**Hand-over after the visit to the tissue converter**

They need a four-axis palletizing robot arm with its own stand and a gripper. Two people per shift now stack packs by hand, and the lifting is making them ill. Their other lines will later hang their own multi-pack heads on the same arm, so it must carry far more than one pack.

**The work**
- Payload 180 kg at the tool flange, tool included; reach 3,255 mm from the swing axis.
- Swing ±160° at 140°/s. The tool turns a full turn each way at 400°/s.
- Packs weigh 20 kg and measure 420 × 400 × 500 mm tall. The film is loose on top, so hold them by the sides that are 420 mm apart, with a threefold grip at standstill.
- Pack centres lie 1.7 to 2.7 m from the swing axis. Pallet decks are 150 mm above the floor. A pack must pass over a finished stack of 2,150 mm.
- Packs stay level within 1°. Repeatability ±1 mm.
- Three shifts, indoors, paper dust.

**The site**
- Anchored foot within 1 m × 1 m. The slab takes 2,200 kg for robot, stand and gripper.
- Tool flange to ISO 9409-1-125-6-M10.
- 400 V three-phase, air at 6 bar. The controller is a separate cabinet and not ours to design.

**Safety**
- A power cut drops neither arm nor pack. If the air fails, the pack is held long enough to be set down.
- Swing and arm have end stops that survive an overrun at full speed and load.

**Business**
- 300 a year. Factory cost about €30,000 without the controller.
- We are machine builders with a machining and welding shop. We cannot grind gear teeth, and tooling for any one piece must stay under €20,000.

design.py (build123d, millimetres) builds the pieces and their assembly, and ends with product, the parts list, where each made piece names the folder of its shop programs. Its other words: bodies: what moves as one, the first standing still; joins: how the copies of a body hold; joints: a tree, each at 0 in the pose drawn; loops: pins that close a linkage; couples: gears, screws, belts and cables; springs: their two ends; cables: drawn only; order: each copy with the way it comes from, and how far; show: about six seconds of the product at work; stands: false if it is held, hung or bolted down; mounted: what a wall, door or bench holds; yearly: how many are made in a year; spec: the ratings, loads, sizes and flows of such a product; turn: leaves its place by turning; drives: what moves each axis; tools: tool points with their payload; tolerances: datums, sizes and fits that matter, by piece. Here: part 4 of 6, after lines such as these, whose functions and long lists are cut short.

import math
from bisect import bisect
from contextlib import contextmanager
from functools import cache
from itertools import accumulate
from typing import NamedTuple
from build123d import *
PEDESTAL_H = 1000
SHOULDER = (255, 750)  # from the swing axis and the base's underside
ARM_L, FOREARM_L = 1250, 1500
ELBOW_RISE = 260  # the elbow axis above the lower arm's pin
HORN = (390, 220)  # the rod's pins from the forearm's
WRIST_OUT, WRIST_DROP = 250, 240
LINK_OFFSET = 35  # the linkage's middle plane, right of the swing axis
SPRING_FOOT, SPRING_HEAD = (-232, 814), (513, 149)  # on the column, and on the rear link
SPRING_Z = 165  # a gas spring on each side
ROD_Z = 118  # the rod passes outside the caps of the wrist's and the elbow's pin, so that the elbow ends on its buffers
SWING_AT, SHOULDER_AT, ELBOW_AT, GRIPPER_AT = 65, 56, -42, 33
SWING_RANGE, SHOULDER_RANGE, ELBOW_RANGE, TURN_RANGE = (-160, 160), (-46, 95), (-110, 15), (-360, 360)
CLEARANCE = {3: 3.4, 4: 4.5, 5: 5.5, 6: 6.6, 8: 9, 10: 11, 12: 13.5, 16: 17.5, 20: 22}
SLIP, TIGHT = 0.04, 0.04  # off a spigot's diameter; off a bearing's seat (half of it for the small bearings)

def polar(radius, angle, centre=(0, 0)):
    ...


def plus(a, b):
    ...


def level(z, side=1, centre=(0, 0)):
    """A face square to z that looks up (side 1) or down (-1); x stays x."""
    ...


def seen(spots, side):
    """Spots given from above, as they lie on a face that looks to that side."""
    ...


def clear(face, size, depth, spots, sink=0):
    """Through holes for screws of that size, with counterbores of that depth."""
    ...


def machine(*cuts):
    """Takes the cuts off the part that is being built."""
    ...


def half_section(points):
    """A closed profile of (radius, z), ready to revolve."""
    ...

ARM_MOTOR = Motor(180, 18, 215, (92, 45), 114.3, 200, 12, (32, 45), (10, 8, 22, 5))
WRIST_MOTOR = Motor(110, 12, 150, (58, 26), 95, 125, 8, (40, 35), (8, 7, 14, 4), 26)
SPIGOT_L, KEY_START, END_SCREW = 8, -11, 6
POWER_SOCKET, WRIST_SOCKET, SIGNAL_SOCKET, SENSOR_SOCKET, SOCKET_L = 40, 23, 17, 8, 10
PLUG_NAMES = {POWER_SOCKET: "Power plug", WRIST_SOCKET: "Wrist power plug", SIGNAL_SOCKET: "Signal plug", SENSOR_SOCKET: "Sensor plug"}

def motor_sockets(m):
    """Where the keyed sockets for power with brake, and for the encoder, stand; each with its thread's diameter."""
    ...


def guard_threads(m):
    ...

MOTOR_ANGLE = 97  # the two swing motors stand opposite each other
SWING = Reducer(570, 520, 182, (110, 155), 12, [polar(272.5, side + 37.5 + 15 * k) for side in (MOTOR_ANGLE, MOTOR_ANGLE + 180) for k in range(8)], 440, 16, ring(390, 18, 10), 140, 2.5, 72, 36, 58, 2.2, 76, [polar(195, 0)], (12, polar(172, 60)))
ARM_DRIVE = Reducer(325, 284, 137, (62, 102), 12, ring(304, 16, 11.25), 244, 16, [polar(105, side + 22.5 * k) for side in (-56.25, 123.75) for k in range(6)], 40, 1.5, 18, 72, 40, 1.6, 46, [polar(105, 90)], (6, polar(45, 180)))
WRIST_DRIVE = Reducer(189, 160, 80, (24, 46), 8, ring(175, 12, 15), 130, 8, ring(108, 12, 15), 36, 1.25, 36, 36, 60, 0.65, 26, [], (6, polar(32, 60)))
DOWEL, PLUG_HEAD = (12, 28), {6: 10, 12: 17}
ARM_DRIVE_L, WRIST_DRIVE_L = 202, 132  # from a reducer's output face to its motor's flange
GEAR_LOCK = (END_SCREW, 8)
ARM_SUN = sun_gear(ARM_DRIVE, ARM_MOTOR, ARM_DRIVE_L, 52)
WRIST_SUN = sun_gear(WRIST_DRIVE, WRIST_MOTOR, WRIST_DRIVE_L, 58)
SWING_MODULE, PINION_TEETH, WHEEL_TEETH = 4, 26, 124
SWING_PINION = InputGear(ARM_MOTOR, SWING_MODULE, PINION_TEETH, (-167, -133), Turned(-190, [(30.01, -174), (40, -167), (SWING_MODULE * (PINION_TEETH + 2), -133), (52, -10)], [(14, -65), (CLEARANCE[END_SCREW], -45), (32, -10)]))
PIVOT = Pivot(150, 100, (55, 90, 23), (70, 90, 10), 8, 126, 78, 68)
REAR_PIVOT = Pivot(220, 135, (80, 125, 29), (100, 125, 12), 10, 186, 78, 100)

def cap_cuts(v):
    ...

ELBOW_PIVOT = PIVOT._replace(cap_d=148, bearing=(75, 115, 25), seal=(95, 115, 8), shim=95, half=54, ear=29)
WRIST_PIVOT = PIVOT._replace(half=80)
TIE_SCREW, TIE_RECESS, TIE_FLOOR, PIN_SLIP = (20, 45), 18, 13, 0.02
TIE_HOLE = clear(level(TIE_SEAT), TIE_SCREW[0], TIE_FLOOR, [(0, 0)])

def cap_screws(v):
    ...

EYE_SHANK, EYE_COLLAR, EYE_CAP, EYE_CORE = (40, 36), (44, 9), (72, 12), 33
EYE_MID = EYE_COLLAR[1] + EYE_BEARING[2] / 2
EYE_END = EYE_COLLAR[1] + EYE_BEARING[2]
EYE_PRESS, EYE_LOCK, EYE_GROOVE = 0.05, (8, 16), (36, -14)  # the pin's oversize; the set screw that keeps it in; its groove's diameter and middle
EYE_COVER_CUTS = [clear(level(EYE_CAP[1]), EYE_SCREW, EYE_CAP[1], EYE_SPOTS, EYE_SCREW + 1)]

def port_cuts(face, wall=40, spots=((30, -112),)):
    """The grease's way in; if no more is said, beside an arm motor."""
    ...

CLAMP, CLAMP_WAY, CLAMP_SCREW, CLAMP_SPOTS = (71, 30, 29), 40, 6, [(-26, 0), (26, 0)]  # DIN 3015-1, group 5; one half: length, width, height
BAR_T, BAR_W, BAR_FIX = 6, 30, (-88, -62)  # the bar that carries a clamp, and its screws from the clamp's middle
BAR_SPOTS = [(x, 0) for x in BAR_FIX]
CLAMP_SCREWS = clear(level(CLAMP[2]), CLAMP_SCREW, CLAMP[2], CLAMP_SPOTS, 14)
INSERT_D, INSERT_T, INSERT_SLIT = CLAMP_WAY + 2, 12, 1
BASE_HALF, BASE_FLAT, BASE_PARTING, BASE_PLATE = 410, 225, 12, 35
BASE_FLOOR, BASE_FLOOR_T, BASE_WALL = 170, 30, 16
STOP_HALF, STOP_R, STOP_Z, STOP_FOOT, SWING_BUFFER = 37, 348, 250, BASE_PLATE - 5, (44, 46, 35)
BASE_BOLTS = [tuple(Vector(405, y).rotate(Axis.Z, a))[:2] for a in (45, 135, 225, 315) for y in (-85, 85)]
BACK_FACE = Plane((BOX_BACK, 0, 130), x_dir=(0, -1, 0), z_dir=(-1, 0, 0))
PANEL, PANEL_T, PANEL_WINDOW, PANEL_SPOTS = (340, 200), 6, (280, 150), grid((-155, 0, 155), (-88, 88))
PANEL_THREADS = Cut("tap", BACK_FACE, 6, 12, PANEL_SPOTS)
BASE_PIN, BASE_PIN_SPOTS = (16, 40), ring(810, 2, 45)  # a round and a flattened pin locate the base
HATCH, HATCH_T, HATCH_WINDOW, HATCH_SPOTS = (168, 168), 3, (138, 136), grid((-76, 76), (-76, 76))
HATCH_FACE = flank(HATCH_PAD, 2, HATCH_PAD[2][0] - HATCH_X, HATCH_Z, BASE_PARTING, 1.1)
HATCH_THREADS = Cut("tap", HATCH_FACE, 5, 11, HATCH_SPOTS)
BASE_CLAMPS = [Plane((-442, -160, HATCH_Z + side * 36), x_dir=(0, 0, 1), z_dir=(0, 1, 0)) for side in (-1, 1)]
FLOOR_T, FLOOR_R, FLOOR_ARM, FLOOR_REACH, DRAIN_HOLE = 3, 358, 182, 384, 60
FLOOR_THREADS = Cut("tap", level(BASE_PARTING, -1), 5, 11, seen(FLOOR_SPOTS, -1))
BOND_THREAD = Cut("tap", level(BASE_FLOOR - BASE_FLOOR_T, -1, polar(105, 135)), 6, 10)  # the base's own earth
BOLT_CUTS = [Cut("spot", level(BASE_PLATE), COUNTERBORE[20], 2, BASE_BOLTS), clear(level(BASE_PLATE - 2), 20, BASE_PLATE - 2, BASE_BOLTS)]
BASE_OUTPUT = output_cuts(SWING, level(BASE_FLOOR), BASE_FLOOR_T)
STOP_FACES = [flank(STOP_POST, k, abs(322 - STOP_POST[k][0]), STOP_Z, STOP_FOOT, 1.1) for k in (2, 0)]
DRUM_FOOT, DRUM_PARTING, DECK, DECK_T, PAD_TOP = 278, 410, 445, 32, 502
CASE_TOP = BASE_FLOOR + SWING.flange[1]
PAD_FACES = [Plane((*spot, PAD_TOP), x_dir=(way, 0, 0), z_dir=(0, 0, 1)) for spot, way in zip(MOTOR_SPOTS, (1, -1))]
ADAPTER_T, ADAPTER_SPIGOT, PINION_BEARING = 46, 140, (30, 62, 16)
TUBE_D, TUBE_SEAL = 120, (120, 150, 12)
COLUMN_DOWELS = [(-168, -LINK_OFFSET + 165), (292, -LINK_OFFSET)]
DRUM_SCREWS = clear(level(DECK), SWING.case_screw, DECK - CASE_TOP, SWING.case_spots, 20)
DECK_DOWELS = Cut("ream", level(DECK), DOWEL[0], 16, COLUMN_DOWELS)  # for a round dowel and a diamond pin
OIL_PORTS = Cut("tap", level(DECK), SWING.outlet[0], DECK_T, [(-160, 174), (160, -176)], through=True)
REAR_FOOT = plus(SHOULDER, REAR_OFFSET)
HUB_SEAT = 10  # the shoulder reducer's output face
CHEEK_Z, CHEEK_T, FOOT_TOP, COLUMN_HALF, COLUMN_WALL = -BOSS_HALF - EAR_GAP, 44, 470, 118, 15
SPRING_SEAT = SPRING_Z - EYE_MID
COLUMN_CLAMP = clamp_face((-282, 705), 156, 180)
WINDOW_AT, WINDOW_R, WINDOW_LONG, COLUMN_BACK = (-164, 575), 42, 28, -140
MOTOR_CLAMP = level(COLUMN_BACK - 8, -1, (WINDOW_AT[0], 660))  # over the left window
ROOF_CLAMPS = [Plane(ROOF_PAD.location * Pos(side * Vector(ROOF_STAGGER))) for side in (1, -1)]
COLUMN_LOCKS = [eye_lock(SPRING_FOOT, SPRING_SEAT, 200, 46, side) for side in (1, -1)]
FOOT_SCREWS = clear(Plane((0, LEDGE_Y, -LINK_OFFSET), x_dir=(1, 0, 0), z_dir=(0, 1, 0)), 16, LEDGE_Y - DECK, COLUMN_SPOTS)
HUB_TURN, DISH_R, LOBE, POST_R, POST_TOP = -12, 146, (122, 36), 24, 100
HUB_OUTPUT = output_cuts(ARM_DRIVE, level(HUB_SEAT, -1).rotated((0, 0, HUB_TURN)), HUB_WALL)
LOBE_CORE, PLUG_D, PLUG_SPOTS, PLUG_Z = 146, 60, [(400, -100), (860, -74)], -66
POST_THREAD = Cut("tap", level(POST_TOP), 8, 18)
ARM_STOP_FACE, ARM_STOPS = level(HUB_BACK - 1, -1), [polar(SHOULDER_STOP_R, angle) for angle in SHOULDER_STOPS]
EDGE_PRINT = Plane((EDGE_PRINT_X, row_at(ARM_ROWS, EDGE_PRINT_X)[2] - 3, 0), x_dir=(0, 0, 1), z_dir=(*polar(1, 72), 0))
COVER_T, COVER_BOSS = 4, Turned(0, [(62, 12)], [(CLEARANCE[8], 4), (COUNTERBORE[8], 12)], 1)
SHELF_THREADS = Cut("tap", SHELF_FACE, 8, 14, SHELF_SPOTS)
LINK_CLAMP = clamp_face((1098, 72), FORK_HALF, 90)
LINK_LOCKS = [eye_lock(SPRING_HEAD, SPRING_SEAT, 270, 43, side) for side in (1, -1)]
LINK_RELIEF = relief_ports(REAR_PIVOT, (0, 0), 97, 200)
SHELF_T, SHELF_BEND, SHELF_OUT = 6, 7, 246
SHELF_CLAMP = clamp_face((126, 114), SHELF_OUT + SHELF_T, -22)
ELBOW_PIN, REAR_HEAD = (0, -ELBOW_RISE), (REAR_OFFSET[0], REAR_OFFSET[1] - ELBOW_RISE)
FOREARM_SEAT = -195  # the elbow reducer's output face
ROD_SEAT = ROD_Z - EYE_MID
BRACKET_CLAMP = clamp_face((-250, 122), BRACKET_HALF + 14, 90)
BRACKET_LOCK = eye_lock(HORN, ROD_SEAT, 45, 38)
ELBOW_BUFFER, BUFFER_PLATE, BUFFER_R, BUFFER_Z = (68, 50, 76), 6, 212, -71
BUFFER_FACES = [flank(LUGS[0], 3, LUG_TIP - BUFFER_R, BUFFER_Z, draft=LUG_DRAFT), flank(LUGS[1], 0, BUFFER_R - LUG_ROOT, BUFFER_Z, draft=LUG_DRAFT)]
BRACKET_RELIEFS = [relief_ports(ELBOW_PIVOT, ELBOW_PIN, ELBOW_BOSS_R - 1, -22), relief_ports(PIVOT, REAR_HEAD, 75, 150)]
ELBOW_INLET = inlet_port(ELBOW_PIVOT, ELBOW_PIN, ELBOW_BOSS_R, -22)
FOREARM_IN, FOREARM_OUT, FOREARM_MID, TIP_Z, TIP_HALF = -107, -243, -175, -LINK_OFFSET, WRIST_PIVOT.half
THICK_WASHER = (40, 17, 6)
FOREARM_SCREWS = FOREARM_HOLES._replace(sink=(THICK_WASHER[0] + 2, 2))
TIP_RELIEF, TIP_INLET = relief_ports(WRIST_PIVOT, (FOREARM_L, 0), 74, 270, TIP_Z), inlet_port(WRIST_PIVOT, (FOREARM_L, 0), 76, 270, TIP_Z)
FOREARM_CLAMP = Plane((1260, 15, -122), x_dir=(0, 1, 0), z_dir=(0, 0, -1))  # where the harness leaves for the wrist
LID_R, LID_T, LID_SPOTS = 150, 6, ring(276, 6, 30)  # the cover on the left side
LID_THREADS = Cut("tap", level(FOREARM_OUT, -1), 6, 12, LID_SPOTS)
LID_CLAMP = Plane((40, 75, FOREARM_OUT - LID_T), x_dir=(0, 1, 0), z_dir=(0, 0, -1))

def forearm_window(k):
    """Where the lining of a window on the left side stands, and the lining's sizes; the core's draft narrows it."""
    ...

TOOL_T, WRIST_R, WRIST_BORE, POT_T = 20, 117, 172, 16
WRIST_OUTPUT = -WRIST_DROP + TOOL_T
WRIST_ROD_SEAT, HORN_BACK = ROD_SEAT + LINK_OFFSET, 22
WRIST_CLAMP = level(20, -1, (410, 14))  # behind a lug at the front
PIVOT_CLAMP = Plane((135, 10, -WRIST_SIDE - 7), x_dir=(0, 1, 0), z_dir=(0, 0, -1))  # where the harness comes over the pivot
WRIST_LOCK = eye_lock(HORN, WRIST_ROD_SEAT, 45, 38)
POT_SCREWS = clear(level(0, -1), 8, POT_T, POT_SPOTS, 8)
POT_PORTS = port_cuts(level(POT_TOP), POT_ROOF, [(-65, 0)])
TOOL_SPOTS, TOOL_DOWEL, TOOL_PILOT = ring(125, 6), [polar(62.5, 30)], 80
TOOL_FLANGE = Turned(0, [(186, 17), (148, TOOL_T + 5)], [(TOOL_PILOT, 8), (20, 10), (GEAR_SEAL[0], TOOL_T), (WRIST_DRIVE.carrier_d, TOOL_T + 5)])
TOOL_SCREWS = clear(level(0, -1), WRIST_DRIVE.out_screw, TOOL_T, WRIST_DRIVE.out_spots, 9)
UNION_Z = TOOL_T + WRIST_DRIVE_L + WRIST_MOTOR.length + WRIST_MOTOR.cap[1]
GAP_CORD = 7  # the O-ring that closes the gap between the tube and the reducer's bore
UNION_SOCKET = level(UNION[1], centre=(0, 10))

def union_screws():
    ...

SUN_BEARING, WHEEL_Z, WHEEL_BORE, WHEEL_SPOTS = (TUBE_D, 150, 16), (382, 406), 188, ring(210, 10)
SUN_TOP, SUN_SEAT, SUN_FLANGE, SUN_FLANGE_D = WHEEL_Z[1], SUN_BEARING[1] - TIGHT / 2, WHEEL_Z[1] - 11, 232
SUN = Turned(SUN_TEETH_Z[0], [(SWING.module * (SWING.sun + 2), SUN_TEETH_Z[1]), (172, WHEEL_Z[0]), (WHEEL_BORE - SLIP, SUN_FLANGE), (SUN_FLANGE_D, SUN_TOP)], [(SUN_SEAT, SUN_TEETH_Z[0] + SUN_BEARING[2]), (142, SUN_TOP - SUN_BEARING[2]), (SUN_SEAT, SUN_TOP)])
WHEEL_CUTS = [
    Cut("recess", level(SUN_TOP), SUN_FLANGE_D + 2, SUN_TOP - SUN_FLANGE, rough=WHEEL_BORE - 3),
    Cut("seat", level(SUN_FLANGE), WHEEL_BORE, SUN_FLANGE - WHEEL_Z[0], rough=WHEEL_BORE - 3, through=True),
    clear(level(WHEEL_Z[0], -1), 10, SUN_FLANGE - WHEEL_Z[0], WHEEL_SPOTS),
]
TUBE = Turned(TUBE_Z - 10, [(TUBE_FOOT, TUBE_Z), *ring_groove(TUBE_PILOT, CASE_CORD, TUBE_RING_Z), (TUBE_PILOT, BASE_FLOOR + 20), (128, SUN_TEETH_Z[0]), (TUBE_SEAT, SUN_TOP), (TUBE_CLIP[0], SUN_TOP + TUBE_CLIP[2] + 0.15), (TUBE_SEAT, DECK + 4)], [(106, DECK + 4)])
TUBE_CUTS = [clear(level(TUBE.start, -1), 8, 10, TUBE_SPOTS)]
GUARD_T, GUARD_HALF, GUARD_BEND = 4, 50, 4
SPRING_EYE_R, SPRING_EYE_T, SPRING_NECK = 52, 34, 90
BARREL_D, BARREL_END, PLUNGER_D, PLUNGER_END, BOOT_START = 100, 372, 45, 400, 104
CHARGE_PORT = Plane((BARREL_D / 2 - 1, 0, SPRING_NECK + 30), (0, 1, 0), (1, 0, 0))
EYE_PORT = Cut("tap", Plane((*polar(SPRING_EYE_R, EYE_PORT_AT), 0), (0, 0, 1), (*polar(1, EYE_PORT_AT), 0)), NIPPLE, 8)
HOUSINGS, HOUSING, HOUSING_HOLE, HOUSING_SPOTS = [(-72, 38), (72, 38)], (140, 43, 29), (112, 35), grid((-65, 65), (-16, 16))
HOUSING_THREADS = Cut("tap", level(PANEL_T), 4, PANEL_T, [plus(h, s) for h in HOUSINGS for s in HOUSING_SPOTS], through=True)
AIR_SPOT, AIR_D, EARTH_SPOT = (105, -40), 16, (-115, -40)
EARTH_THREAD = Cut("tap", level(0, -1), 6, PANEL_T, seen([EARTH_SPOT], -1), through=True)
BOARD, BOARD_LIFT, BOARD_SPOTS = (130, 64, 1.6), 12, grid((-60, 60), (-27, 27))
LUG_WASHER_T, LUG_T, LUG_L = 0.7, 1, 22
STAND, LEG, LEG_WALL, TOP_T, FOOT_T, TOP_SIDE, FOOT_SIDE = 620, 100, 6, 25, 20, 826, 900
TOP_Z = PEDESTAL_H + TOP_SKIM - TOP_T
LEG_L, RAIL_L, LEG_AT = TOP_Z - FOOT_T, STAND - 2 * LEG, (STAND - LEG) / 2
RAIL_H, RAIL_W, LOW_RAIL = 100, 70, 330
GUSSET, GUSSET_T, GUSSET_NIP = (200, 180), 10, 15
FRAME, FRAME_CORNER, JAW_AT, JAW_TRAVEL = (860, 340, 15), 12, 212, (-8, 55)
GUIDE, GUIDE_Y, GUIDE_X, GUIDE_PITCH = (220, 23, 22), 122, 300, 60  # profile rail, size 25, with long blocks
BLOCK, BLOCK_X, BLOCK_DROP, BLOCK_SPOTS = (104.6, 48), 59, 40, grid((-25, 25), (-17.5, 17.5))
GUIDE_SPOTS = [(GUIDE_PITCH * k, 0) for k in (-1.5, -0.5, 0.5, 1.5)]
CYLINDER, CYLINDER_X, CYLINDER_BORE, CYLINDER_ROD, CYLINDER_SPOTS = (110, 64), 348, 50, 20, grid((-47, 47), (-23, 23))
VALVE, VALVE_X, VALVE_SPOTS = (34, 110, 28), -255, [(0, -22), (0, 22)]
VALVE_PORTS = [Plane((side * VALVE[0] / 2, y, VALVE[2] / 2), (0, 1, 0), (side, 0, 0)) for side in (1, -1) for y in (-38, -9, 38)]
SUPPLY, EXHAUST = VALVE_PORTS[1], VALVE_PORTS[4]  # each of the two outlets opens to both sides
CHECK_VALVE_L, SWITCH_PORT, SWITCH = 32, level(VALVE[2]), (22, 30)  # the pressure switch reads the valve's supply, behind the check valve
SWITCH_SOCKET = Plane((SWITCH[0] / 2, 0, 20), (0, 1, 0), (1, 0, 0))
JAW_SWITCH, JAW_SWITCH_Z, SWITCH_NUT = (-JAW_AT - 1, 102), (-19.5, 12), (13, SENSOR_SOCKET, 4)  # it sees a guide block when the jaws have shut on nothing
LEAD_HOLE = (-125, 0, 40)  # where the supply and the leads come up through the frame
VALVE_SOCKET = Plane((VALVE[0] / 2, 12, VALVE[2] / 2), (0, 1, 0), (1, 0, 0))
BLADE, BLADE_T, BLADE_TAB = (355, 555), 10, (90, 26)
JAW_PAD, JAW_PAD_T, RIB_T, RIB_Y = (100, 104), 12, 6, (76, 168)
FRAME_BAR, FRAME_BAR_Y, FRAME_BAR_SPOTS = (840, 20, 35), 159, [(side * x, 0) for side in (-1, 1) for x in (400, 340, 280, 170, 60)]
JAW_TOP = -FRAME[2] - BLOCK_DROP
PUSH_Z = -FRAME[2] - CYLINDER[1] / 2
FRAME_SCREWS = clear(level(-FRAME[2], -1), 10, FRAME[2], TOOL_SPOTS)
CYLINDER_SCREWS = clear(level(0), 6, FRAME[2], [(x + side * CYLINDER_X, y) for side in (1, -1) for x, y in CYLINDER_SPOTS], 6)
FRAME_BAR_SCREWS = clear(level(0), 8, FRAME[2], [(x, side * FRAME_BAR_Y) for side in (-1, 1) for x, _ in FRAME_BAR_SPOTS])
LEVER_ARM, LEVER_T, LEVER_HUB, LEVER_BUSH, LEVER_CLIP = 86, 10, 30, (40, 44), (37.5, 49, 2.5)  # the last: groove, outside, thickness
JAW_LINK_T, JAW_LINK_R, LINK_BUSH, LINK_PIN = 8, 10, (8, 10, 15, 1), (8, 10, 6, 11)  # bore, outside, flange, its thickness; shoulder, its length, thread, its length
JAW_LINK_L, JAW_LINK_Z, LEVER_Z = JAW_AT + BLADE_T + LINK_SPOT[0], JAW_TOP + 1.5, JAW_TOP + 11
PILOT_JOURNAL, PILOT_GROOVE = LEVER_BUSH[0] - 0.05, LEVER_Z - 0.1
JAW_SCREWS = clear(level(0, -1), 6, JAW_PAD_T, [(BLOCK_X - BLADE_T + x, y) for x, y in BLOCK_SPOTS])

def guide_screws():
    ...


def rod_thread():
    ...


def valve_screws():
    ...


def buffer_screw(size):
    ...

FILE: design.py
def block_buffer(size):
    """z = 0 is the back of its plate, on which the screw's head bears."""
    with BuildPart() as p:
        with BuildSketch():
            RectangleRounded(*size[:2], 4)
        extrude(amount=size[2])
        fillet(p.faces().sort_by(Axis.Z)[-1].edges(), 3)
        machine(buffer_screw(size))
    return p.part


def core_plug():
    r = PLUG_D / 2 + TIGHT
    with BuildPart() as p:
        revolve(half_section([(0, -10), (r, -10), (r, 0), (r - 1.5, 0), (r - 1.5, -8.5), (0, -8.5)]), Axis.Z)
    return p.part


# ---------------------------------------------------------------- where the links stand
ARM_ANGLE = 90 - SHOULDER_AT
ARM_HEAD = polar(ARM_L, ARM_ANGLE, SHOULDER)
ELBOW = plus(ARM_HEAD, (0, ELBOW_RISE))
WRIST = polar(FOREARM_L, ELBOW_AT, ELBOW)
SPRING_TOP = plus(REAR_FOOT, tuple(Vector(SPRING_HEAD).rotate(Axis.Z, ARM_ANGLE))[:2])
SPRING_L = math.dist(SPRING_FOOT, SPRING_TOP)
SPRING_ANGLE = math.degrees(math.atan2(SPRING_TOP[1] - SPRING_FOOT[1], SPRING_TOP[0] - SPRING_FOOT[0]))
BOOT_L = SPRING_L - BARREL_END - BOOT_START

FLIP, ALONG_X = Rot(180, 0, 0), Plane.YZ.location
STAND_AT = Rot(0, 0, -SWING_AT)
DRUM_AT = Pos(0, 0, PEDESTAL_H)
BASE_AT = DRUM_AT * STAND_AT
COLUMN_AT = Pos(0, -LINK_OFFSET, PEDESTAL_H) * Plane.XZ.location


def in_plane(point, angle=0, z=0):
    return COLUMN_AT * Pos(*point, z) * Rot(0, 0, angle)


ARM_AT, LINK_AT, BRACKET_AT = in_plane(SHOULDER, ARM_ANGLE), in_plane(REAR_FOOT, ARM_ANGLE), in_plane(ELBOW)
FOREARM_AT, ROD_AT, WRIST_AT = in_plane(ELBOW, ELBOW_AT), in_plane(plus(ELBOW, HORN), ELBOW_AT, ROD_Z), in_plane(WRIST, 0, TIP_Z)
WRIST_AXIS = Pos(WRIST[0] + WRIST_OUT, 0, PEDESTAL_H + WRIST[1])
TOOL_AT = WRIST_AXIS * Pos(0, 0, -WRIST_DROP) * Rot(0, 0, GRIPPER_AT)


def xyz(at, *point):
    return [round(v, 3) for v in (at * Pos(*(point or (0, 0, 0)))).position]


def way(at, *direction):
    return [round(v, 6) for v in (at * Pos(*(direction or (0, 0, 1)))).position - at.position]


def up(z):
    return Pos(0, 0, z)


def turn(angle):
    return Rot(0, 0, angle)


# ---------------------------------------------------------------- the robot, put together in order
PLACES, BODIES, SCREWS, JOINS, JOINTS, COUPLES, DRIVES, OPEN_STEPS = {}, {"ground": []}, {}, [], [], [], [], [[]]
UP, DOWN = [0, 0, 1], [0, 0, -1]


def place(name, body, *places):
    """Adds copies of a piece to a body, and gives their names."""
    first = len(PLACES.setdefault(name, []))
    PLACES[name] += places
    names = [f"{name}-{first + k + 1}" for k in range(len(places))]
    BODIES.setdefault(body, []).extend(names)
    return names


def step(names, side, travel):
    OPEN_STEPS[-1].append({"put": names, "from": side, "travel": travel})


def put(name, body, at, travel, side=None, pressed_in=None):
    """One copy, which comes in along its own z unless a side is given."""
    names = place(name, body, at)
    step(names, side or way(at), travel)
    if pressed_in:
        JOINS.append([names[0], pressed_in, "press"])
    return names[0]


# Screws and set screws are fitted with medium thread locker, but for the earth screws, which have lock washers
# Those in reducers are of class 12.9, tightened to 37 N m (M8), 130 N m (M12) and 320 N m (M16)
def screw(name, body, at, cut, length, size=None, lift=0):
    """Socket cap screws in the holes of a cut, on a piece that stands at at; lift is what lies between that face and their heads."""
    size = size or (cut.d if cut.kind == "tap" else next(s for s, d in CLEARANCE.items() if d == cut.d))
    SCREWS[name] = (size, length)
    face = at * cut.face.location * up(lift - (cut.sink[1] if cut.sink else 0))
    step(place(name, body, *[face * Pos(*spot) for spot in cut.spots]), way(face), length + size + 25)


@contextmanager
def aside(name, side, travel):
    """What is put inside is built on the bench, and then fitted as one."""
    OPEN_STEPS.append([])
    yield
    steps = OPEN_STEPS.pop()
    OPEN_STEPS[-1] += [{"group": name, "steps": steps}, {"put": ["@" + name], "from": side, "travel": travel}]


def hinge(name, on, moves, at, limits=None, now=0):
    JOINTS.append({"name": name, "type": "hinge", "on": on, "moves": moves, "at": xyz(at), "axis": way(at)} | ({"range": [v - now for v in limits]} if limits else {}))


def fit_bearing(name, inner_body, outer_body, at, housing=None, side=None):
    rings = place(name + " outer ring", outer_body, at) + place(name + " inner ring", inner_body, at)
    step(rings, side or way(at), 220)
    if housing:
        JOINS.append([rings[0], housing, "press"])
    return rings


def fit_pivot_bearings(name, v, body, fork, at, housing):
    for face in (at * up(v.half), at * FLIP * up(v.half)):
        fit_bearing(name + " bearing", fork, body, face * up(-v.depth()), housing)
        put(name + " seal", body, face * up(-v.seal[2]), 30, pressed_in=housing)


def fit_ports(name, body, at, *ports):
    for _, thread in ports:
        for spot in thread.spots:
            put(name, body, at * thread.face.location * Pos(*spot), 20)


def fit_pivot_caps(name, v, body, at):
    for face in (at * up(v.fork()), at * FLIP * up(v.fork())):
        with aside(f"{name} stub {len(PLACES.get(name + ' cap', [])) + 1}".lower(), way(face), 110):
            put(name + " cap", body, face, 30)
            put(name + " shim", body, face, 40, way(face * FLIP))
        screw(name + " cap screw", body, face, cap_screws(v), 20)
        put("Grease nipple", body, face * cap_cuts(v)[3].face.location, 40)


def fit_through_pin(name, shim, v, body, at):
    """The pin goes in screwed to the right cap, which sets its depth."""
    for face, first in ((at * up(v.fork()), True), (at * FLIP * up(v.fork()), False)):
        with aside(f"{name} cap {2 - first}".lower(), way(face), 2 * v.fork() + 20 if first else 80):
            put(name + " cap", body, face, 30)
            put(shim, body, face, 40, way(face * FLIP))
            if first:
                put(name, body, at, 60, way(face * FLIP))
                screw("Pin screw", body, face, TIE_HOLE, TIE_SCREW[1])
        if not first:
            screw("Pin screw", body, face, TIE_HOLE, TIE_SCREW[1])
        screw("Pivot cap screw", body, face, cap_screws(v), 20)


def fit_stops(body, at, face, spots, link):
    for spot in spots:
        seat = at * face.location * Pos(*spot)
        with aside(f"stop {len(PLACES.get('Stop pin', [])) + 1}", way(seat), 70):
            pin = put("Stop pin", body, seat, 30, pressed_in=link)
            put("Stop sleeve", body, seat, 100, way(seat * FLIP), pin)


def fit_dowels(r, body, carrier, link):
    """The pin clocks a link on its reducer's output; its lands face along the bolt circle."""
    for x, y in r.dowels:
        put("Output dowel", body, carrier * Pos(x, y, -DOWEL[1] / 2) * turn(math.degrees(math.atan2(y, x))), 30, pressed_in=link)


def fit_eye_pin(body, seat, boss_of, at, lock):
    """lock: the set screw's thread in the casting, which stands at at."""
    put("Eye pin", body, seat, 60, pressed_in=boss_of)
    sunk = lock.depth - 1 + (EYE_SHANK[0] - EYE_GROOVE[0]) / 2 - EYE_LOCK[1]
    put("Eye pin screw", body, at * lock.face.location * up(-sunk), 40)


def fit_eye_cap(body, face):
    put("Eye cap", body, face * up(EYE_END), 30)
    screw("Eye screw", body, face * up(EYE_END), EYE_COVER_CUTS[0], 16)


def fit_inlet(body, at, cuts):
    """Grease goes in at the nipple, with the plug in the reducer's output taken out, and drives the old grease through the whole reducer."""
    put("Grease nipple", body, at * cuts[1].face.location * Pos(*cuts[1].spots[0]), 120)


def fit_reducer(kind, joint, r, case_body, carrier_body, at, angle, side, sense=1):
    """A reducer whose case stands at at and whose carrier is turned by angle; the joint turns the carrier by sense. Gives the first crank."""
    name, carrier = kind + " reducer ", at * turn(angle)
    low, mid, high, top, _ = r.layers()
    spin = -r.pins * angle
    parts = place(name + "case", case_body, at) + place(name + "carrier", carrier_body, carrier)
    parts += place(name + "bearing", case_body, at * up(low - round(0.14 * r.height)), at * up(high)) + place(name + "seal", case_body, at * up(8 + r.seal_width()) * FLIP)
    cranks = []
    for k, spot in enumerate(r.cranks(), 1):
        body = f"{joint} crank {k}"
        cranks += place(name + "crank", body, carrier * Pos(*spot) * turn(spin))
        hinge(body, carrier_body, body, carrier * Pos(*spot) * up(mid))
    for k, (z, half_turn) in enumerate(((low + 0.2, 0), (mid + 0.2, 180)), 1):
        body, shift = f"{joint} disc {k}", Pos(*polar(r.throw, spin + half_turn), z)
        parts += place(name + "disc", body, carrier * shift * turn(half_turn))
        hinge(body, f"{joint} crank 1", body, carrier * shift * Pos(*r.cranks()[0], 3))
        COUPLES.append({"follows": body, "drive": joint, "ratio": sense * r.pins, "between": [parts[-1], parts[0]], "unit": True})
    COUPLES.extend({"follows": f"{joint} crank {k}", "drive": f"{joint} disc 1", "ratio": -1, "between": [crank, parts[-2]], "unit": True} for k, crank in enumerate(cranks, 1))
    with aside(joint + " reducer", side, 260):
        step(parts + cranks, side, 30)
        put(name + "O-ring", case_body, at, 60)
        put("Oil plug" if r is SWING else "Grease plug", carrier_body, carrier * level(0, -1, r.outlet[1]).location, 30)
    return cranks[0]


def sun_angle(r, angle):
    return r.ratio() * angle + 180 / r.sun


MOTOR_FACES = {}


def fit_motor(kind, gear_name, g, body, rotor_body, at, angle):
    """A motor with its gear keyed on, built on the bench. Gives its housing, rotor and gear."""
    m, name, shaft = g.motor, kind + " motor", at * turn(angle)
    MOTOR_FACES[rotor_body] = at
    with aside(rotor_body + " and motor", way(at), 320):
        parts = place(name, body, at) + place(name + " rotor", rotor_body, shaft) + place(name + " brake", body, at) + place(name + " encoder", body, at)
        step(parts, way(at), 50)
        OPEN_STEPS[-1].append({"put": place(name + " O-ring", body, at), "from": way(at * FLIP), "travel": 60})
        put(name + " key", rotor_body, shaft, 60, way(shaft, 1, 0, 0), parts[1])
        gear = put(gear_name, rotor_body, shaft, 80, way(at * FLIP))
        if m.hollow:
            lock = g.set_threads()[0]
            put(gear_name + " screw", rotor_body, shaft * lock.face.location * up(GEAR_LOCK[1] + 1 - lock.depth), 30)
            put("Gear seal", rotor_body, shaft * up(g.blank.start), 30, way(at * FLIP), gear)  # open toward the grease
        else:
            seat = g.blank.start if len(g.blank.inner) == 2 else g.blank.inner[0][1]
            screw(gear_name + " screw", rotor_body, shaft, clear(level(seat, -1), END_SCREW, 1, [(0, 0)]), 5 * math.ceil((-m.shaft[1] - seat + 10) / 5))
        if g is SWING_PINION:  # the bearing slides into the drum's seat, so that the motor lifts out with it
            rings = fit_bearing("Pinion bearing", rotor_body, body, at * up(g.blank.start), side=way(at * FLIP))
            JOINS.append([rings[1], gear, "press"])
    hinge(rotor_body, body, rotor_body, at)
    return parts[0], parts[1], gear


def fit_plugs(m, body, at):
    for face, d in motor_sockets(m):
        put(PLUG_NAMES[d], body, at * face.location, SOCKET_L + 4)


def drive(joint, motor, rated, peak, speed):
    DRIVES.append({"joint": joint, "by": list(motor[:2]), "rated": rated, "peak": peak, "speed": speed, "brake": True})


def fit_arm_motor(joint, body, at, reducer_angle, crank):
    """The motor of the shoulder or the elbow, with its boxes to the rear; at is its reducer's place."""
    roll = 270
    face = at * up(ARM_DRIVE_L) * turn(roll)
    fit_inlet(body, at * up(ARM_DRIVE_L), port_cuts(Plane.XY))
    motor = fit_motor("Arm", "Arm input gear", ARM_SUN, body, joint + " rotor", face, sun_angle(ARM_DRIVE, reducer_angle) - roll)
    screw("Arm motor screw", body, face, clear(level(ARM_MOTOR.flange), ARM_MOTOR.screw, 1, ARM_MOTOR.spots()), 35)
    fit_plugs(ARM_MOTOR, body, face)
    COUPLES.append({"follows": joint + " rotor", "drive": joint, "ratio": ARM_DRIVE.ratio(), "between": [motor[2], crank], "planet": True})
    return motor


CLAMPS, PAD_SCREWS = {}, ("Pad clamp screw", 55)


def fit_clamp(name, body, face, ahead, across, on_bar=True, screws=("Clamp screw", 50), insert="Cable insert"):
    """The harness passes along ahead * y, with its lanes along across * x."""
    if on_bar:
        put("Clamp bar", body, face, 30)
        screw("Clamp bar screw", body, face, clear(level(BAR_T), CLAMP_SCREW, BAR_T, BAR_SPOTS), 16)
        face = face * up(BAR_T)
    split = face * up(CLAMP[2])
    put("Clamp half", body, split * FLIP, 40, way(face))
    insert = put(insert, body, split * Plane((0, ahead * INSERT_T / 2, 0), (across, 0, 0), (0, -ahead, 0)).location, 40, way(face))
    JOINS.append([insert, put("Clamp half", body, split, 40), "clamp"])
    screw(screws[0], body, split, CLAMP_SCREWS, screws[1])
    CLAMPS[name] = (body, split, ahead, across)


def build_pedestal():
    """MIG welded. Eight M20 anchors, which come with the floor, hold its foot."""
    foot = put("Pedestal foot", "ground", STAND_AT, 50)
    legs = [put("Pedestal leg", "ground", STAND_AT * turn(90 * k) * Pos(LEG_AT, -LEG_AT, FOOT_T), 50) for k in range(4)]
    high_rail, high_rails = TOP_Z - RAIL_H / 2, []
    for k in range(4):
        side, pair = STAND_AT * turn(90 * k) * Pos(LEG_AT, 0, 0), (legs[k], legs[(k + 1) % 4])
        out = way(side, 1, 0, 0)
        for z, rise in ((LOW_RAIL, 1), (high_rail, -1)):
            rail = put("Pedestal rail", "ground", side * Plane((0, RAIL_L / 2, z), (1, 0, 0), (0, -1, 0)).location, 150, out)
            JOINS.extend([rail, leg, "weld"] for leg in pair)
            for leg, end in zip(pair, (-1, 1)):
                plane = Plane((20, end * RAIL_L / 2, z + rise * RAIL_H / 2), (0, -end, 0), (-end * rise, 0, 0))
                gusset = put("Pedestal gusset", "ground", side * plane.offset(-GUSSET_T / 2).location, 120, out)
                JOINS.extend([gusset, other, "weld"] for other in (leg, rail))
        high_rails.append(rail)
    top = put("Pedestal top", "ground", STAND_AT * up(TOP_Z), 50)
    JOINS.extend([leg, plate, "weld"] for leg in legs for plate in (foot, top))
    JOINS.extend([rail, top, "weld"] for rail in high_rails)
    for name, spot in zip(("Base pin", "Flattened base pin"), BASE_PIN_SPOTS):
        put(name, "ground", BASE_AT * Pos(*spot, -BASE_PIN[1] / 2) * turn(45), 50, pressed_in=top)


PANEL_AT = BASE_AT * BACK_FACE.location
LUG_PLACE = PANEL_AT * Pos(*EARTH_SPOT, -LUG_WASHER_T) * FLIP
BOND_PLACE = BASE_AT * BOND_THREAD.face.location * up(LUG_WASHER_T) * turn(135)
HATCH_AT = BASE_AT * HATCH_FACE.location
BOARD_PLACE = HATCH_AT * up(HATCH_T - BOARD_LIFT) * FLIP


def fit_earth(at, thread, lug):
    put("Earth lock washer", "ground", lug * up(-LUG_WASHER_T), 20)
    put("Earth lug", "ground", lug, 20)
    screw("Earth screw", "ground", at, thread, 8, lift=LUG_WASHER_T + LUG_T)

def build_base():
    with aside("base", UP, 80):
        base = put("Base", "ground", BASE_AT, 50)
        fit_dowels(SWING, "ground", BASE_AT * up(BASE_FLOOR), base)
        crank = fit_reducer("Swing", "swing", SWING, "turret", "ground", DRUM_AT * up(BASE_FLOOR), -SWING_AT, UP, -1)
        screw("Swing output screw", "ground", BASE_AT, BASE_OUTPUT[1], 50)
        with aside("cable tube", DOWN, 480):
            put("Cable tube", "ground", BASE_AT, 30)
            put("Cable tube O-ring", "ground", BASE_AT, 320)
        screw("Cable tube screw", "ground", BASE_AT, TUBE_CUTS[0], 25)
        put("Tube grommet", "ground", BASE_AT * up(TUBE.start) * FLIP, 40, pressed_in="Cable tube-1")
        fit_earth(BASE_AT, BOND_THREAD, BOND_PLACE)
        fit_clamp("base arm", "ground", BASE_AT * BASE_CLAMPS[0].location, 1, -1, False, PAD_SCREWS)
        fit_clamp("base motors", "ground", BASE_AT * BASE_CLAMPS[1].location, 1, 1, False, PAD_SCREWS, "Motor cable insert")
        cover = put("Base cover", "ground", BASE_AT * up(BASE_PARTING - FLOOR_T), 40, DOWN)
        screw("Base cover screw", "ground", BASE_AT, FLOOR_THREADS, 12, lift=FLOOR_T)
        put("Drain grommet", "ground", BASE_AT * level(BASE_PARTING - FLOOR_T, -1, SWING.outlet[1]).location, 20, pressed_in=cover)
    step(place("Base washer", "ground", *[BASE_AT * Pos(*spot, BASE_PLATE - 2) for spot in BASE_BOLTS]), UP, 30)
    screw("Base bolt", "ground", BASE_AT, BOLT_CUTS[1], 60, lift=3)
    for face in STOP_FACES:
        put("Stop buffer", "ground", BASE_AT * face.location, 25)
        screw("Stop buffer screw", "ground", BASE_AT * face.location, buffer_screw(SWING_BUFFER), 20)
    with aside("connector plate", way(PANEL_AT), 80):
        put("Connector plate", "ground", PANEL_AT, 30)
        for spot in HOUSINGS:
            put("Base connector", "ground", PANEL_AT * Pos(*spot, PANEL_T), 40)
        screw("Connector screw", "ground", PANEL_AT, HOUSING_THREADS, 10, lift=4)
        put("Air union", "ground", PANEL_AT * Pos(*AIR_SPOT, PANEL_T), 40)
        put("Air union nut", "ground", PANEL_AT * Pos(*AIR_SPOT) * FLIP, 40)
        fit_earth(PANEL_AT, EARTH_THREAD, LUG_PLACE)
    screw("Connector plate screw", "ground", BASE_AT, PANEL_THREADS, 16, lift=PANEL_T)
    with aside("battery hatch", way(HATCH_AT), 60):
        hatch = put("Battery hatch", "ground", HATCH_AT, 30)
        for spot in BOARD_SPOTS:
            put("Board standoff", "ground", BOARD_PLACE * Pos(*spot, -BOARD_LIFT), 20, way(HATCH_AT), hatch)
        put("Battery board", "ground", BOARD_PLACE, 30)
        screw("Board screw", "ground", BOARD_PLACE, clear(level(BOARD[2]), 3, 1, BOARD_SPOTS), 8)
    screw("Hatch screw", "ground", BASE_AT, HATCH_THREADS, 12, lift=HATCH_T)
    return crank


WHEEL_ANGLE = sun_angle(SWING, -SWING_AT)


def build_turret(crank):
    gear_at = DRUM_AT * turn(WHEEL_ANGLE)
    with aside("swing gear", UP, 160):
        sun = put("Swing sun", "swing gear", gear_at, 30)
        fit_bearing("Sun bearing", "ground", "swing gear", gear_at * up(SUN.start), sun, DOWN)
        fit_bearing("Sun bearing", "ground", "swing gear", gear_at * up(SUN_TOP - SUN_BEARING[2]), sun)
        put("Swing wheel", "swing gear", gear_at, 90, DOWN)
        screw("Swing wheel screw", "swing gear", gear_at, WHEEL_CUTS[2], 25)
    JOINS.append([put("Sun circlip", "ground", BASE_AT * up(SUN_TOP), 60), "Cable tube-1", "snap"])
    hinge("swing", "ground", "turret", DRUM_AT * up(CASE_TOP - 60), SWING_RANGE, SWING_AT)
    hinge("swing gear", "turret", "swing gear", gear_at * up(WHEEL_Z[0]))
    COUPLES.append({"follows": "swing gear", "drive": "swing", "ratio": -SWING.ratio(), "between": [sun, crank], "planet": True})
    with aside("turret drum", UP, 260):  # the dowels are pressed in while an anvil reaches the deck's underside
        drum = put("Turret drum", "turret", DRUM_AT, 30)
        (x0, y0), (x1, y1) = COLUMN_DOWELS
        put("Column dowel", "turret", DRUM_AT * Pos(x0, y0, DECK - DECK_DOWELS.depth), 30, pressed_in=drum)
        put("Column diamond pin", "turret", DRUM_AT * Pos(x1, y1, DECK - DOWEL[1] / 2) * turn(math.degrees(math.atan2(y1 - y0, x1 - x0))), 30, pressed_in=drum)
    screw("Drum screw", "turret", DRUM_AT, DRUM_SCREWS, 120)
    put("Tube seal", "turret", DRUM_AT * up(DECK - TUBE_SEAL[2]), 30, pressed_in=drum)
    for name, spot in zip(("Breather", "Oil plug"), OIL_PORTS.spots):
        put(name, "turret", DRUM_AT * Pos(*spot, DECK), 40)
    put("Tube grommet", "ground", BASE_AT * up(TUBE.outer[-1][1]), 40, pressed_in="Cable tube-1")
    with aside("turret column", UP, 100):  # the harness is clamped into it on the bench, and its ends are fed down the tube as it is lowered
        put("Turret column", "turret", COLUMN_AT, 100, UP)
        fit_clamp("roof arm", "turret", COLUMN_AT * ROOF_CLAMPS[0].location, 1, 1, False, PAD_SCREWS)
        fit_clamp("roof motors", "turret", COLUMN_AT * ROOF_CLAMPS[1].location, 1, 1, False, PAD_SCREWS, "Motor cable insert")
    screw("Column screw", "turret", COLUMN_AT, FOOT_SCREWS, 35)
    put("Right window grommet", "turret", COLUMN_AT * level(COLUMN_HALF, 1, WINDOW_AT).location, 40, pressed_in="Turret column-1")
    put("Left window grommet", "turret", COLUMN_AT * level(COLUMN_BACK, -1, WINDOW_AT).location, 40, pressed_in="Turret column-1")
    fit_clamp("motors", "turret", COLUMN_AT * MOTOR_CLAMP.location, -1, 1, False, PAD_SCREWS, "Motor cable insert")


def build_swing_motors():
    for side, seat, roll in zip(("right", "left"), PAD_FACES, (0, 180)):
        pad, rotor, towards = DRUM_AT * seat.location, f"{side} swing rotor", MOTOR_ANGLE + 180 - roll
        face = pad * up(ADAPTER_T)
        with aside(side + " adapter", UP, 40):
            put("Motor adapter", "turret", pad, 30)
            put("Adapter O-ring", "turret", pad, 30, DOWN)
        mesh = towards + 180 + 180 / PINION_TEETH + (towards - WHEEL_ANGLE) * WHEEL_TEETH / PINION_TEETH - roll
        motor = fit_motor("Arm", "Swing pinion", SWING_PINION, "turret", rotor, face, mesh)
        screw("Swing motor screw", "turret", face, clear(level(ARM_MOTOR.flange), ARM_MOTOR.screw, 1, ARM_MOTOR.spots()), 90)
        guard = face * guard_threads(ARM_MOTOR)[0].face.location * turn(180)
        put("Plug guard", "turret", guard, 30)
        screw("Plug guard screw", "turret", face, guard_threads(ARM_MOTOR)[0], 12, lift=GUARD_T)
        fit_plugs(ARM_MOTOR, "turret", face)
        COUPLES.append({"follows": rotor, "drive": "swing gear", "ratio": -WHEEL_TEETH / PINION_TEETH, "between": [motor[2], "Swing wheel-1"]})
        if side == "right":
            drive("swing", motor, 4900, 12250, 140)


def build_arms():
    right = way(COLUMN_AT)
    reducer = in_plane(SHOULDER, 0, HUB_SEAT) * FLIP
    angle = -ARM_ANGLE - HUB_TURN
    crank = fit_reducer("Arm", "shoulder", ARM_DRIVE, "turret", "lower arm", reducer, angle, right)
    screw("Reducer case screw", "turret", reducer, clear(level(ARM_DRIVE.flange[0], -1), 12, 1, ARM_DRIVE.case_spots), 60)
    with aside("lower arm", right, 200):
        arm = put("Lower arm", "lower arm", ARM_AT, 30)
        for spot in PLUG_SPOTS:
            put("Core plug", "lower arm", ARM_AT * level(PLUG_Z, -1, spot).location, 30, pressed_in=arm)
        put("Print grommet", "lower arm", ARM_AT * EDGE_PRINT.location, 30, pressed_in=arm)
        fit_dowels(ARM_DRIVE, "lower arm", reducer * turn(angle), arm)
        fit_stops("lower arm", ARM_AT, ARM_STOP_FACE, seen(ARM_STOPS, -1), arm)
    screw("Reducer output screw", "lower arm", ARM_AT, HUB_OUTPUT[1], 55)
    put("Hub cover", "lower arm", ARM_AT * up(POST_TOP), 40)
    put("Cover boss", "lower arm", ARM_AT * up(POST_TOP + COVER_T), 40)
    screw("Hub cover screw", "lower arm", ARM_AT, POST_THREAD, 20, lift=COVER_T + COVER_BOSS.inner[0][1])
    hinge("shoulder", "turret", "lower arm", reducer * up(40), SHOULDER_RANGE, SHOULDER_AT)
    build_swing_motors()
    # At full stretch weight and payload ask 7,800 N m; the gas springs leave the drive 3,200 N m at most, in any pose, laden or not.
    drive("shoulder", fit_arm_motor("shoulder", "turret", reducer, angle, crank), 4900, 12250, 125)

    with aside("rear link", UP, 300):
        link = put("Rear link", "rear link", LINK_AT, 30)
        fit_pivot_bearings("Rear pivot", REAR_PIVOT, "rear link", "turret", LINK_AT, link)
        fit_ports("Relief valve", "rear link", LINK_AT, LINK_RELIEF)
    fit_pivot_caps("Rear pivot", REAR_PIVOT, "turret", in_plane(REAR_FOOT))
    hinge("rear pivot", "turret", "rear link", LINK_AT)

    with aside("elbow bracket", way(in_plane(ELBOW, 55), 1, 0, 0), 320):
        bracket = put("Elbow bracket", "elbow bracket", BRACKET_AT, 30)
        fit_pivot_bearings("Pivot", PIVOT, "elbow bracket", "rear link", BRACKET_AT * Pos(*REAR_HEAD), bracket)
        fit_pivot_bearings("Elbow pin", ELBOW_PIVOT, "elbow bracket", "lower arm", BRACKET_AT * Pos(*ELBOW_PIN), bracket)
        fit_ports("Relief valve", "elbow bracket", BRACKET_AT, *BRACKET_RELIEFS)
        fit_ports("Grease nipple", "elbow bracket", BRACKET_AT, ELBOW_INLET)
        for face in BUFFER_FACES:
            put("Elbow buffer", "elbow bracket", BRACKET_AT * face.location, 20)
            screw("Elbow buffer screw", "elbow bracket", BRACKET_AT * face.location, buffer_screw(ELBOW_BUFFER), 25)
    fit_through_pin("Elbow pin", "Elbow pin shim", ELBOW_PIVOT, "lower arm", ARM_AT * Pos(ARM_L, 0))
    fit_pivot_caps("Pivot", PIVOT, "rear link", LINK_AT * Pos(ARM_L, 0))
    hinge("elbow pin", "lower arm", "elbow bracket", ARM_AT * Pos(ARM_L, 0))

    reducer, left = BRACKET_AT * up(FOREARM_SEAT), way(COLUMN_AT * FLIP)
    crank = fit_reducer("Arm", "elbow", ARM_DRIVE, "elbow bracket", "forearm", reducer, ELBOW_AT, left)
    screw("Reducer case screw", "elbow bracket", reducer, clear(level(ARM_DRIVE.flange[0], -1), 12, 1, ARM_DRIVE.case_spots), 60)
    with aside("forearm", left, 250):
        forearm = put("Forearm", "forearm", FOREARM_AT, 30)
        fit_pivot_bearings("Pivot", WRIST_PIVOT, "forearm", "wrist", FOREARM_AT * Pos(FOREARM_L, 0, TIP_Z), forearm)
        fit_ports("Relief valve", "forearm", FOREARM_AT, TIP_RELIEF)
        fit_ports("Grease nipple", "forearm", FOREARM_AT, TIP_INLET)
        fit_dowels(ARM_DRIVE, "forearm", reducer * turn(ELBOW_AT), forearm)
        for name, k in (("Root window grommet", 0), ("Tip window grommet", 2)):
            put(name, "forearm", FOREARM_AT * forearm_window(k)[0], 30, pressed_in=forearm)
    seat = FOREARM_AT * FOREARM_SCREWS.face.location * up(-FOREARM_SCREWS.sink[1])
    step(place("Forearm washer", "forearm", *[seat * Pos(*spot) for spot in FOREARM_SCREWS.spots]), left, 60)
    screw("Forearm screw", "forearm", FOREARM_AT, FOREARM_SCREWS, 55, lift=THICK_WASHER[2])
    put("Forearm cover", "forearm", FOREARM_AT * LID_THREADS.face.location, 30)
    screw("Forearm cover screw", "forearm", FOREARM_AT, LID_THREADS, 16, lift=LID_T)
    hinge("elbow", "elbow bracket", "forearm", reducer * up(40), ELBOW_RANGE, ELBOW_AT)
    drive("elbow", fit_arm_motor("elbow", "elbow bracket", reducer, ELBOW_AT, crank), 4900, 12250, 130)


UNION_AT = WRIST_AXIS * up(UNION_Z - WRIST_DROP)


def build_wrist():
    reducer = WRIST_AXIS * up(WRIST_OUTPUT)
    pot, face = reducer * up(WRIST_DRIVE.flange[1]), reducer * up(WRIST_DRIVE_L)
    with aside("wrist", way(in_plane(WRIST, -20), 1, 0, 0), 260):
        put("Wrist body", "wrist", WRIST_AT, 30)
        with aside("wrist drive", DOWN, 320):
            put("Wrist gear case", "wrist", pot, 30)
            crank = fit_reducer("Wrist", "turn", WRIST_DRIVE, "wrist", "flange", reducer, GRIPPER_AT, DOWN)
            screw("Wrist case screw", "wrist", reducer, clear(level(WRIST_DRIVE.flange[0], -1), 8, 1, WRIST_DRIVE.case_spots), 35)
            motor = fit_motor("Wrist", "Wrist input gear", WRIST_SUN, "wrist", "turn rotor", face, sun_angle(WRIST_DRIVE, GRIPPER_AT))
            screw("Wrist motor screw", "wrist", face, clear(level(WRIST_MOTOR.flange), WRIST_MOTOR.screw, 1, WRIST_MOTOR.spots()), 25)
            fit_inlet("wrist", pot, POT_PORTS)
        screw("Gear case screw", "wrist", pot, POT_SCREWS, 25)
        fit_plugs(WRIST_MOTOR, "wrist", face)
        with aside("tool flange", DOWN, 360):
            flange = put("Tool flange", "flange", TOOL_AT, 30)
            tube = put("Wrist tube", "flange", TOOL_AT, 40, pressed_in=flange)
            put("Wrist tube O-ring", "flange", TOOL_AT * up(TOOL_T + GAP_CORD / 2), 340, pressed_in=tube)
        screw("Tool flange screw", "flange", TOOL_AT, TOOL_SCREWS, 22)
        put("Wrist tube grommet", "flange", TOOL_AT * up(TOOL_FLANGE.inner[0][1]) * FLIP, 30, pressed_in=tube)
        union = place("Rotary union", "wrist", UNION_AT) + place("Rotary union rotor", "flange", TOOL_AT * up(UNION_Z))
        step(union, UP, 40)
        JOINS.append([union[1], tube, "press"])
        screw("Rotary union screw", "wrist", UNION_AT, union_screws(), 8)
        put("Sensor plug", "wrist", UNION_AT * UNION_SOCKET.location, 25)
    fit_through_pin("Wrist pin", "Pivot shim", WRIST_PIVOT, "wrist", WRIST_AT)
    hinge("wrist pivot", "forearm", "wrist", WRIST_AT)
    hinge("turn", "wrist", "flange", reducer * up(25), TURN_RANGE, GRIPPER_AT)
    COUPLES.append({"follows": "turn rotor", "drive": "turn", "ratio": WRIST_DRIVE.ratio(), "between": [motor[2], crank], "planet": True})
    drive("turn", motor, 490, 1460, 400)

    seats = {"elbow bracket": BRACKET_AT * Pos(*HORN, ROD_SEAT), "wrist": WRIST_AT * Pos(*HORN, WRIST_ROD_SEAT)}
    fit_eye_pin("elbow bracket", seats["elbow bracket"], "Elbow bracket-1", BRACKET_AT, BRACKET_LOCK)
    fit_eye_pin("wrist", seats["wrist"], "Wrist body-1", WRIST_AT, WRIST_LOCK)
    with aside("levelling rod", way(ROD_AT), 60):
        rod = put("Levelling rod", "rod", ROD_AT, 30)
        for body, seat in seats.items():
            fit_bearing("Rod bearing", body, "rod", seat * up(EYE_COLLAR[1]), rod)
            JOINS.append([put("Rod circlip", "rod", seat * up(EYE_END), 20), rod, "snap"])
    for body, seat in seats.items():
        fit_eye_cap(body, seat)
    hinge("rod pivot", "elbow bracket", "rod", ROD_AT)


SPRINGS, LOOPS = [], [
    {"between": ["rear link", "elbow bracket"], "at": xyz(LINK_AT, ARM_L, 0, 0), "axis": way(LINK_AT)},
    {"between": ["rod", "wrist"], "at": xyz(ROD_AT, FOREARM_L, 0, 0), "axis": way(ROD_AT)},
]


def build_balancers():
    for side, sign in (("right", 1), ("left", -1)):
        plunger, barrel, facing = f"{side} spring plunger", f"{side} spring barrel", turn(0) if sign > 0 else FLIP
        foot, head = in_plane(SPRING_FOOT, SPRING_ANGLE, sign * SPRING_Z), in_plane(SPRING_TOP, SPRING_ANGLE + 180, sign * SPRING_Z)
        seats = {"turret": COLUMN_AT * Pos(*SPRING_FOOT, sign * SPRING_SEAT) * facing, "rear link": LINK_AT * Pos(*SPRING_HEAD, sign * SPRING_SEAT) * facing}
        fit_eye_pin("turret", seats["turret"], "Turret column-1", COLUMN_AT, COLUMN_LOCKS[sign < 0])
        fit_eye_pin("rear link", seats["rear link"], "Rear link-1", LINK_AT, LINK_LOCKS[sign < 0])
        with aside(side + " gas spring", way(foot * facing), 90):
            eyes = place("Gas spring eye", plunger, foot) + place("Gas spring eye", barrel, head)
            parts = place("Gas spring plunger", plunger, foot * ALONG_X) + place("Gas spring barrel", barrel, head * ALONG_X)
            parts += place("Gas spring clamp ring", barrel, head * ALONG_X * up(BARREL_END - 20)) + place("Gas spring boot", plunger, foot * ALONG_X * up(BOOT_START))
            step(eyes + parts + place("Gas spring valve", barrel, head * ALONG_X * CHARGE_PORT.location), UP, 30)
            for own, eye_at in ((plunger, foot), (barrel, head)):
                put("Grease nipple", own, eye_at * EYE_PORT.face.location, 30)
            for (body, seat), eye, own in zip(seats.items(), eyes, (plunger, barrel)):
                fit_bearing("Spring bearing", body, own, seat * up(EYE_COLLAR[1]), eye)
                for middle in (seat * up(EYE_MID), seat * up(EYE_MID) * FLIP):
                    put("Eye seal", own, middle * up(SPRING_EYE_T / 2 - 6), 20, pressed_in=eye)
        for body, seat in seats.items():
            fit_eye_cap(body, seat)
        hinge(side + " spring pivot", "turret", plunger, foot)
        JOINTS.append({"name": side + " spring stroke", "type": "slide", "on": plunger, "moves": barrel, "at": xyz(head, BARREL_END - 25, 0, 0), "axis": way(foot, 1, 0, 0)})
        LOOPS.append({"between": [barrel, "rear link"], "at": xyz(head), "axis": way(head)})
        SPRINGS.append({"copy": parts[-1], "from": [plunger, xyz(foot, BOOT_START, 0, 0)], "to": [barrel, xyz(head, BARREL_END, 0, 0)]})


def build_harness():
    put("Cable bracket", "rear link", LINK_AT, 40, way(LINK_AT, 0, 1, 0))
    screw("Cable bracket screw", "rear link", LINK_AT, SHELF_THREADS, 16, lift=SHELF_T)
    fit_clamp("column", "turret", COLUMN_AT * COLUMN_CLAMP.location, -1, -1)
    fit_clamp("shelf", "rear link", LINK_AT * SHELF_CLAMP.location, 1, 1, False)
    fit_clamp("link", "rear link", LINK_AT * LINK_CLAMP.location, -1, -1)
    fit_clamp("bracket", "elbow bracket", BRACKET_AT * BRACKET_CLAMP.location, -1, -1)
    fit_clamp("forearm", "forearm", FOREARM_AT * LID_CLAMP.location, 1, -1, False)
    fit_clamp("tip", "forearm", FOREARM_AT * FOREARM_CLAMP.location, 1, -1, False, PAD_SCREWS)
    fit_clamp("pivot", "wrist", WRIST_AT * PIVOT_CLAMP.location, 1, -1, False, PAD_SCREWS)
    fit_clamp("wrist", "wrist", WRIST_AT * WRIST_CLAMP.location, -1, 1, False, ("Wrist clamp screw", 55))


VALVE_AT = TOOL_AT * Pos(VALVE_X, 0)
TOOL_PLUGS = [VALVE_AT * VALVE_SOCKET.location, VALVE_AT * SWITCH_PORT.location * SWITCH_SOCKET.location, TOOL_AT * Pos(*JAW_SWITCH, JAW_SWITCH_Z[1])]
JAW_SIDES = {"far": TOOL_AT, "near": TOOL_AT * turn(180)}

def build_gripper():
    """It holds packs of 20 kg by friction, threefold. The valve's spring shuts the jaws, so that a power cut drops nothing. If the air fails,
    the check valve keeps the cylinders filled, and the pressure switch has the controller set the pack down before they fall under 4 bar."""
    with aside("gripper", DOWN, 60):
        frame = put("Gripper frame", "flange", TOOL_AT, 30)
        pilot = put("Gripper pilot", "flange", TOOL_AT, 70, pressed_in=frame)
        put("Gripper dowel", "flange", TOOL_AT * Pos(*TOOL_DOWEL[0], -12), 30, pressed_in=frame)
        put("Frame grommet", "flange", TOOL_AT * Pos(*LEAD_HOLE[:2]), 30, pressed_in=frame)
        for side in (-1, 1):
            put("Frame bar", "flange", TOOL_AT * Pos(0, side * FRAME_BAR_Y, -FRAME[2] - FRAME_BAR[2]), 40, DOWN)
        screw("Frame bar screw", "flange", TOOL_AT, FRAME_BAR_SCREWS, 30)
        put("Air valve", "flange", VALVE_AT, 40)
        screw("Valve screw", "flange", VALVE_AT, valve_screws(), 35)
        put("Pressure switch", "flange", VALVE_AT * SWITCH_PORT.location, 20)
        for port in VALVE_PORTS:
            put("Silencer" if port is EXHAUST else "Check valve" if port is SUPPLY else "Push-in fitting", "flange", VALVE_AT * port.location, 20)
        switch = TOOL_AT * Pos(*JAW_SWITCH)
        with aside("jaw switch", UP, 40):
            put("Jaw switch", "flange", switch, 30)
            put("Jaw switch nut", "flange", switch, 30)
        put("Jaw switch nut", "flange", switch * up(-FRAME[2]) * FLIP, 20)
        for socket in TOOL_PLUGS:
            put("Sensor plug", "flange", socket, 25)
        with aside("centring lever", DOWN, 40):
            lever = put("Centring lever", "lever", TOOL_AT * up(LEVER_Z), 30)
            put("Lever bush", "lever", TOOL_AT * up(LEVER_Z), 30, pressed_in=lever)
        JOINS.append([put("Lever circlip", "flange", TOOL_AT * up(PILOT_GROOVE) * FLIP, 20), pilot, "snap"])
        hinge("lever", "flange", "lever", TOOL_AT * up(LEVER_Z + LEVER_T / 2))
        for side, at in JAW_SIDES.items():
            jaw, link = side + " jaw", side + " link"
            lever_pin, jaw_pin = (at * Pos(x, LEVER_ARM, JAW_LINK_Z) for x in (0, JAW_LINK_L))
            for y in (-GUIDE_Y, GUIDE_Y):
                rail = at * Pos(GUIDE_X, y, -FRAME[2]) * FLIP
                block = at * Pos(JAW_AT + BLOCK_X, y, -FRAME[2]) * FLIP
                step(place("Guide rail", "flange", rail) + place("Guide block", jaw, block), DOWN, 40)
                screw("Guide screw", "flange", rail, guide_screws()._replace(spots=GUIDE_SPOTS[:1] + GUIDE_SPOTS[2:]), 25, 6)
                screw("Guide screw", "flange", rail, guide_screws()._replace(spots=GUIDE_SPOTS[1:2]), 25, 6)
                OPEN_STEPS[-1][-1]["aside"] = {BODIES[jaw][-1]: [GUIDE_PITCH * v for v in way(at, 1, 0, 0)]}
            body = at * Pos(CYLINDER_X, 0, PUSH_Z)
            rod = at * Pos(JAW_AT + BLADE_T, 0, PUSH_Z) * ALONG_X
            cylinder = place("Air cylinder", "flange", body) + place("Air piston", jaw, rod)
            step(cylinder, DOWN, 60)
            screw("Cylinder screw", "flange", at, CYLINDER_SCREWS._replace(spots=CYLINDER_SCREWS.spots[:4]), 16)
            with aside(jaw, DOWN, 100):  # TIG welded
                blade = put("Jaw blade", jaw, at * Pos(JAW_AT, 0, JAW_TOP) * ALONG_X, 30)
                pads = [at * Pos(JAW_AT + BLADE_T, y, JAW_TOP - JAW_PAD_T) for y in (-GUIDE_Y, GUIDE_Y)]
                for pad_at, sign in zip(pads, (-1, 1)):
                    pad = put("Jaw pad", jaw, pad_at, 30, way(at, 1, 0, 0))
                    JOINS.append([pad, blade, "weld"])
                    for y in RIB_Y:
                        rib = put("Jaw rib", jaw, at * Pos(JAW_AT + BLADE_T, sign * y + RIB_T / 2, JAW_TOP - JAW_PAD_T) * Plane.XZ.location, 120, way(at, 1, 0, 0))
                        JOINS.extend([rib, other, "weld"] for other in (blade, pad))
                with aside(link, UP, 30):
                    bar = put("Jaw link", link, lever_pin, 30)
                    for face in (lever_pin * up(JAW_LINK_T), jaw_pin * FLIP):
                        put("Link bush", link, face, 20, pressed_in=bar)
                put("Link pin", jaw, jaw_pin * up(JAW_TOP - JAW_LINK_Z), 40)
            for pad_at in pads:
                screw("Jaw screw", jaw, pad_at, JAW_SCREWS, 18)
            screw("Piston screw", jaw, rod, rod_thread(), 25, lift=BLADE_T)
            put("Link pin", "lever", lever_pin * up(LEVER_Z - JAW_LINK_Z) * FLIP, 40)
            JOINTS.append({"name": jaw, "type": "slide", "on": "flange", "moves": jaw, "at": xyz(at, JAW_AT + BLOCK_X, 0, JAW_TOP + 15), "axis": way(at, 1, 0, 0)} | ({"range": list(JAW_TRAVEL)} if side == "far" else {}))
            hinge(link, jaw, link, jaw_pin * up(JAW_LINK_T / 2))
            LOOPS.append({"between": [link, "lever"], "at": xyz(lever_pin, 0, 0, JAW_LINK_T / 2), "axis": UP})
            if side == "far":  # one valve feeds both cylinders and the lever ties the jaws, so the clamp is one axis; a bore of 50 at 5 and 6 bar
                DRIVES.append({"joint": jaw, "by": cylinder, "rated": 980, "peak": 1170, "speed": 300})
    screw("Gripper screw", "flange", TOOL_AT, FRAME_SCREWS, 25)


build_pedestal()
build_turret(build_base())
build_arms()
build_wrist()
build_balancers()
build_harness()
build_gripper()
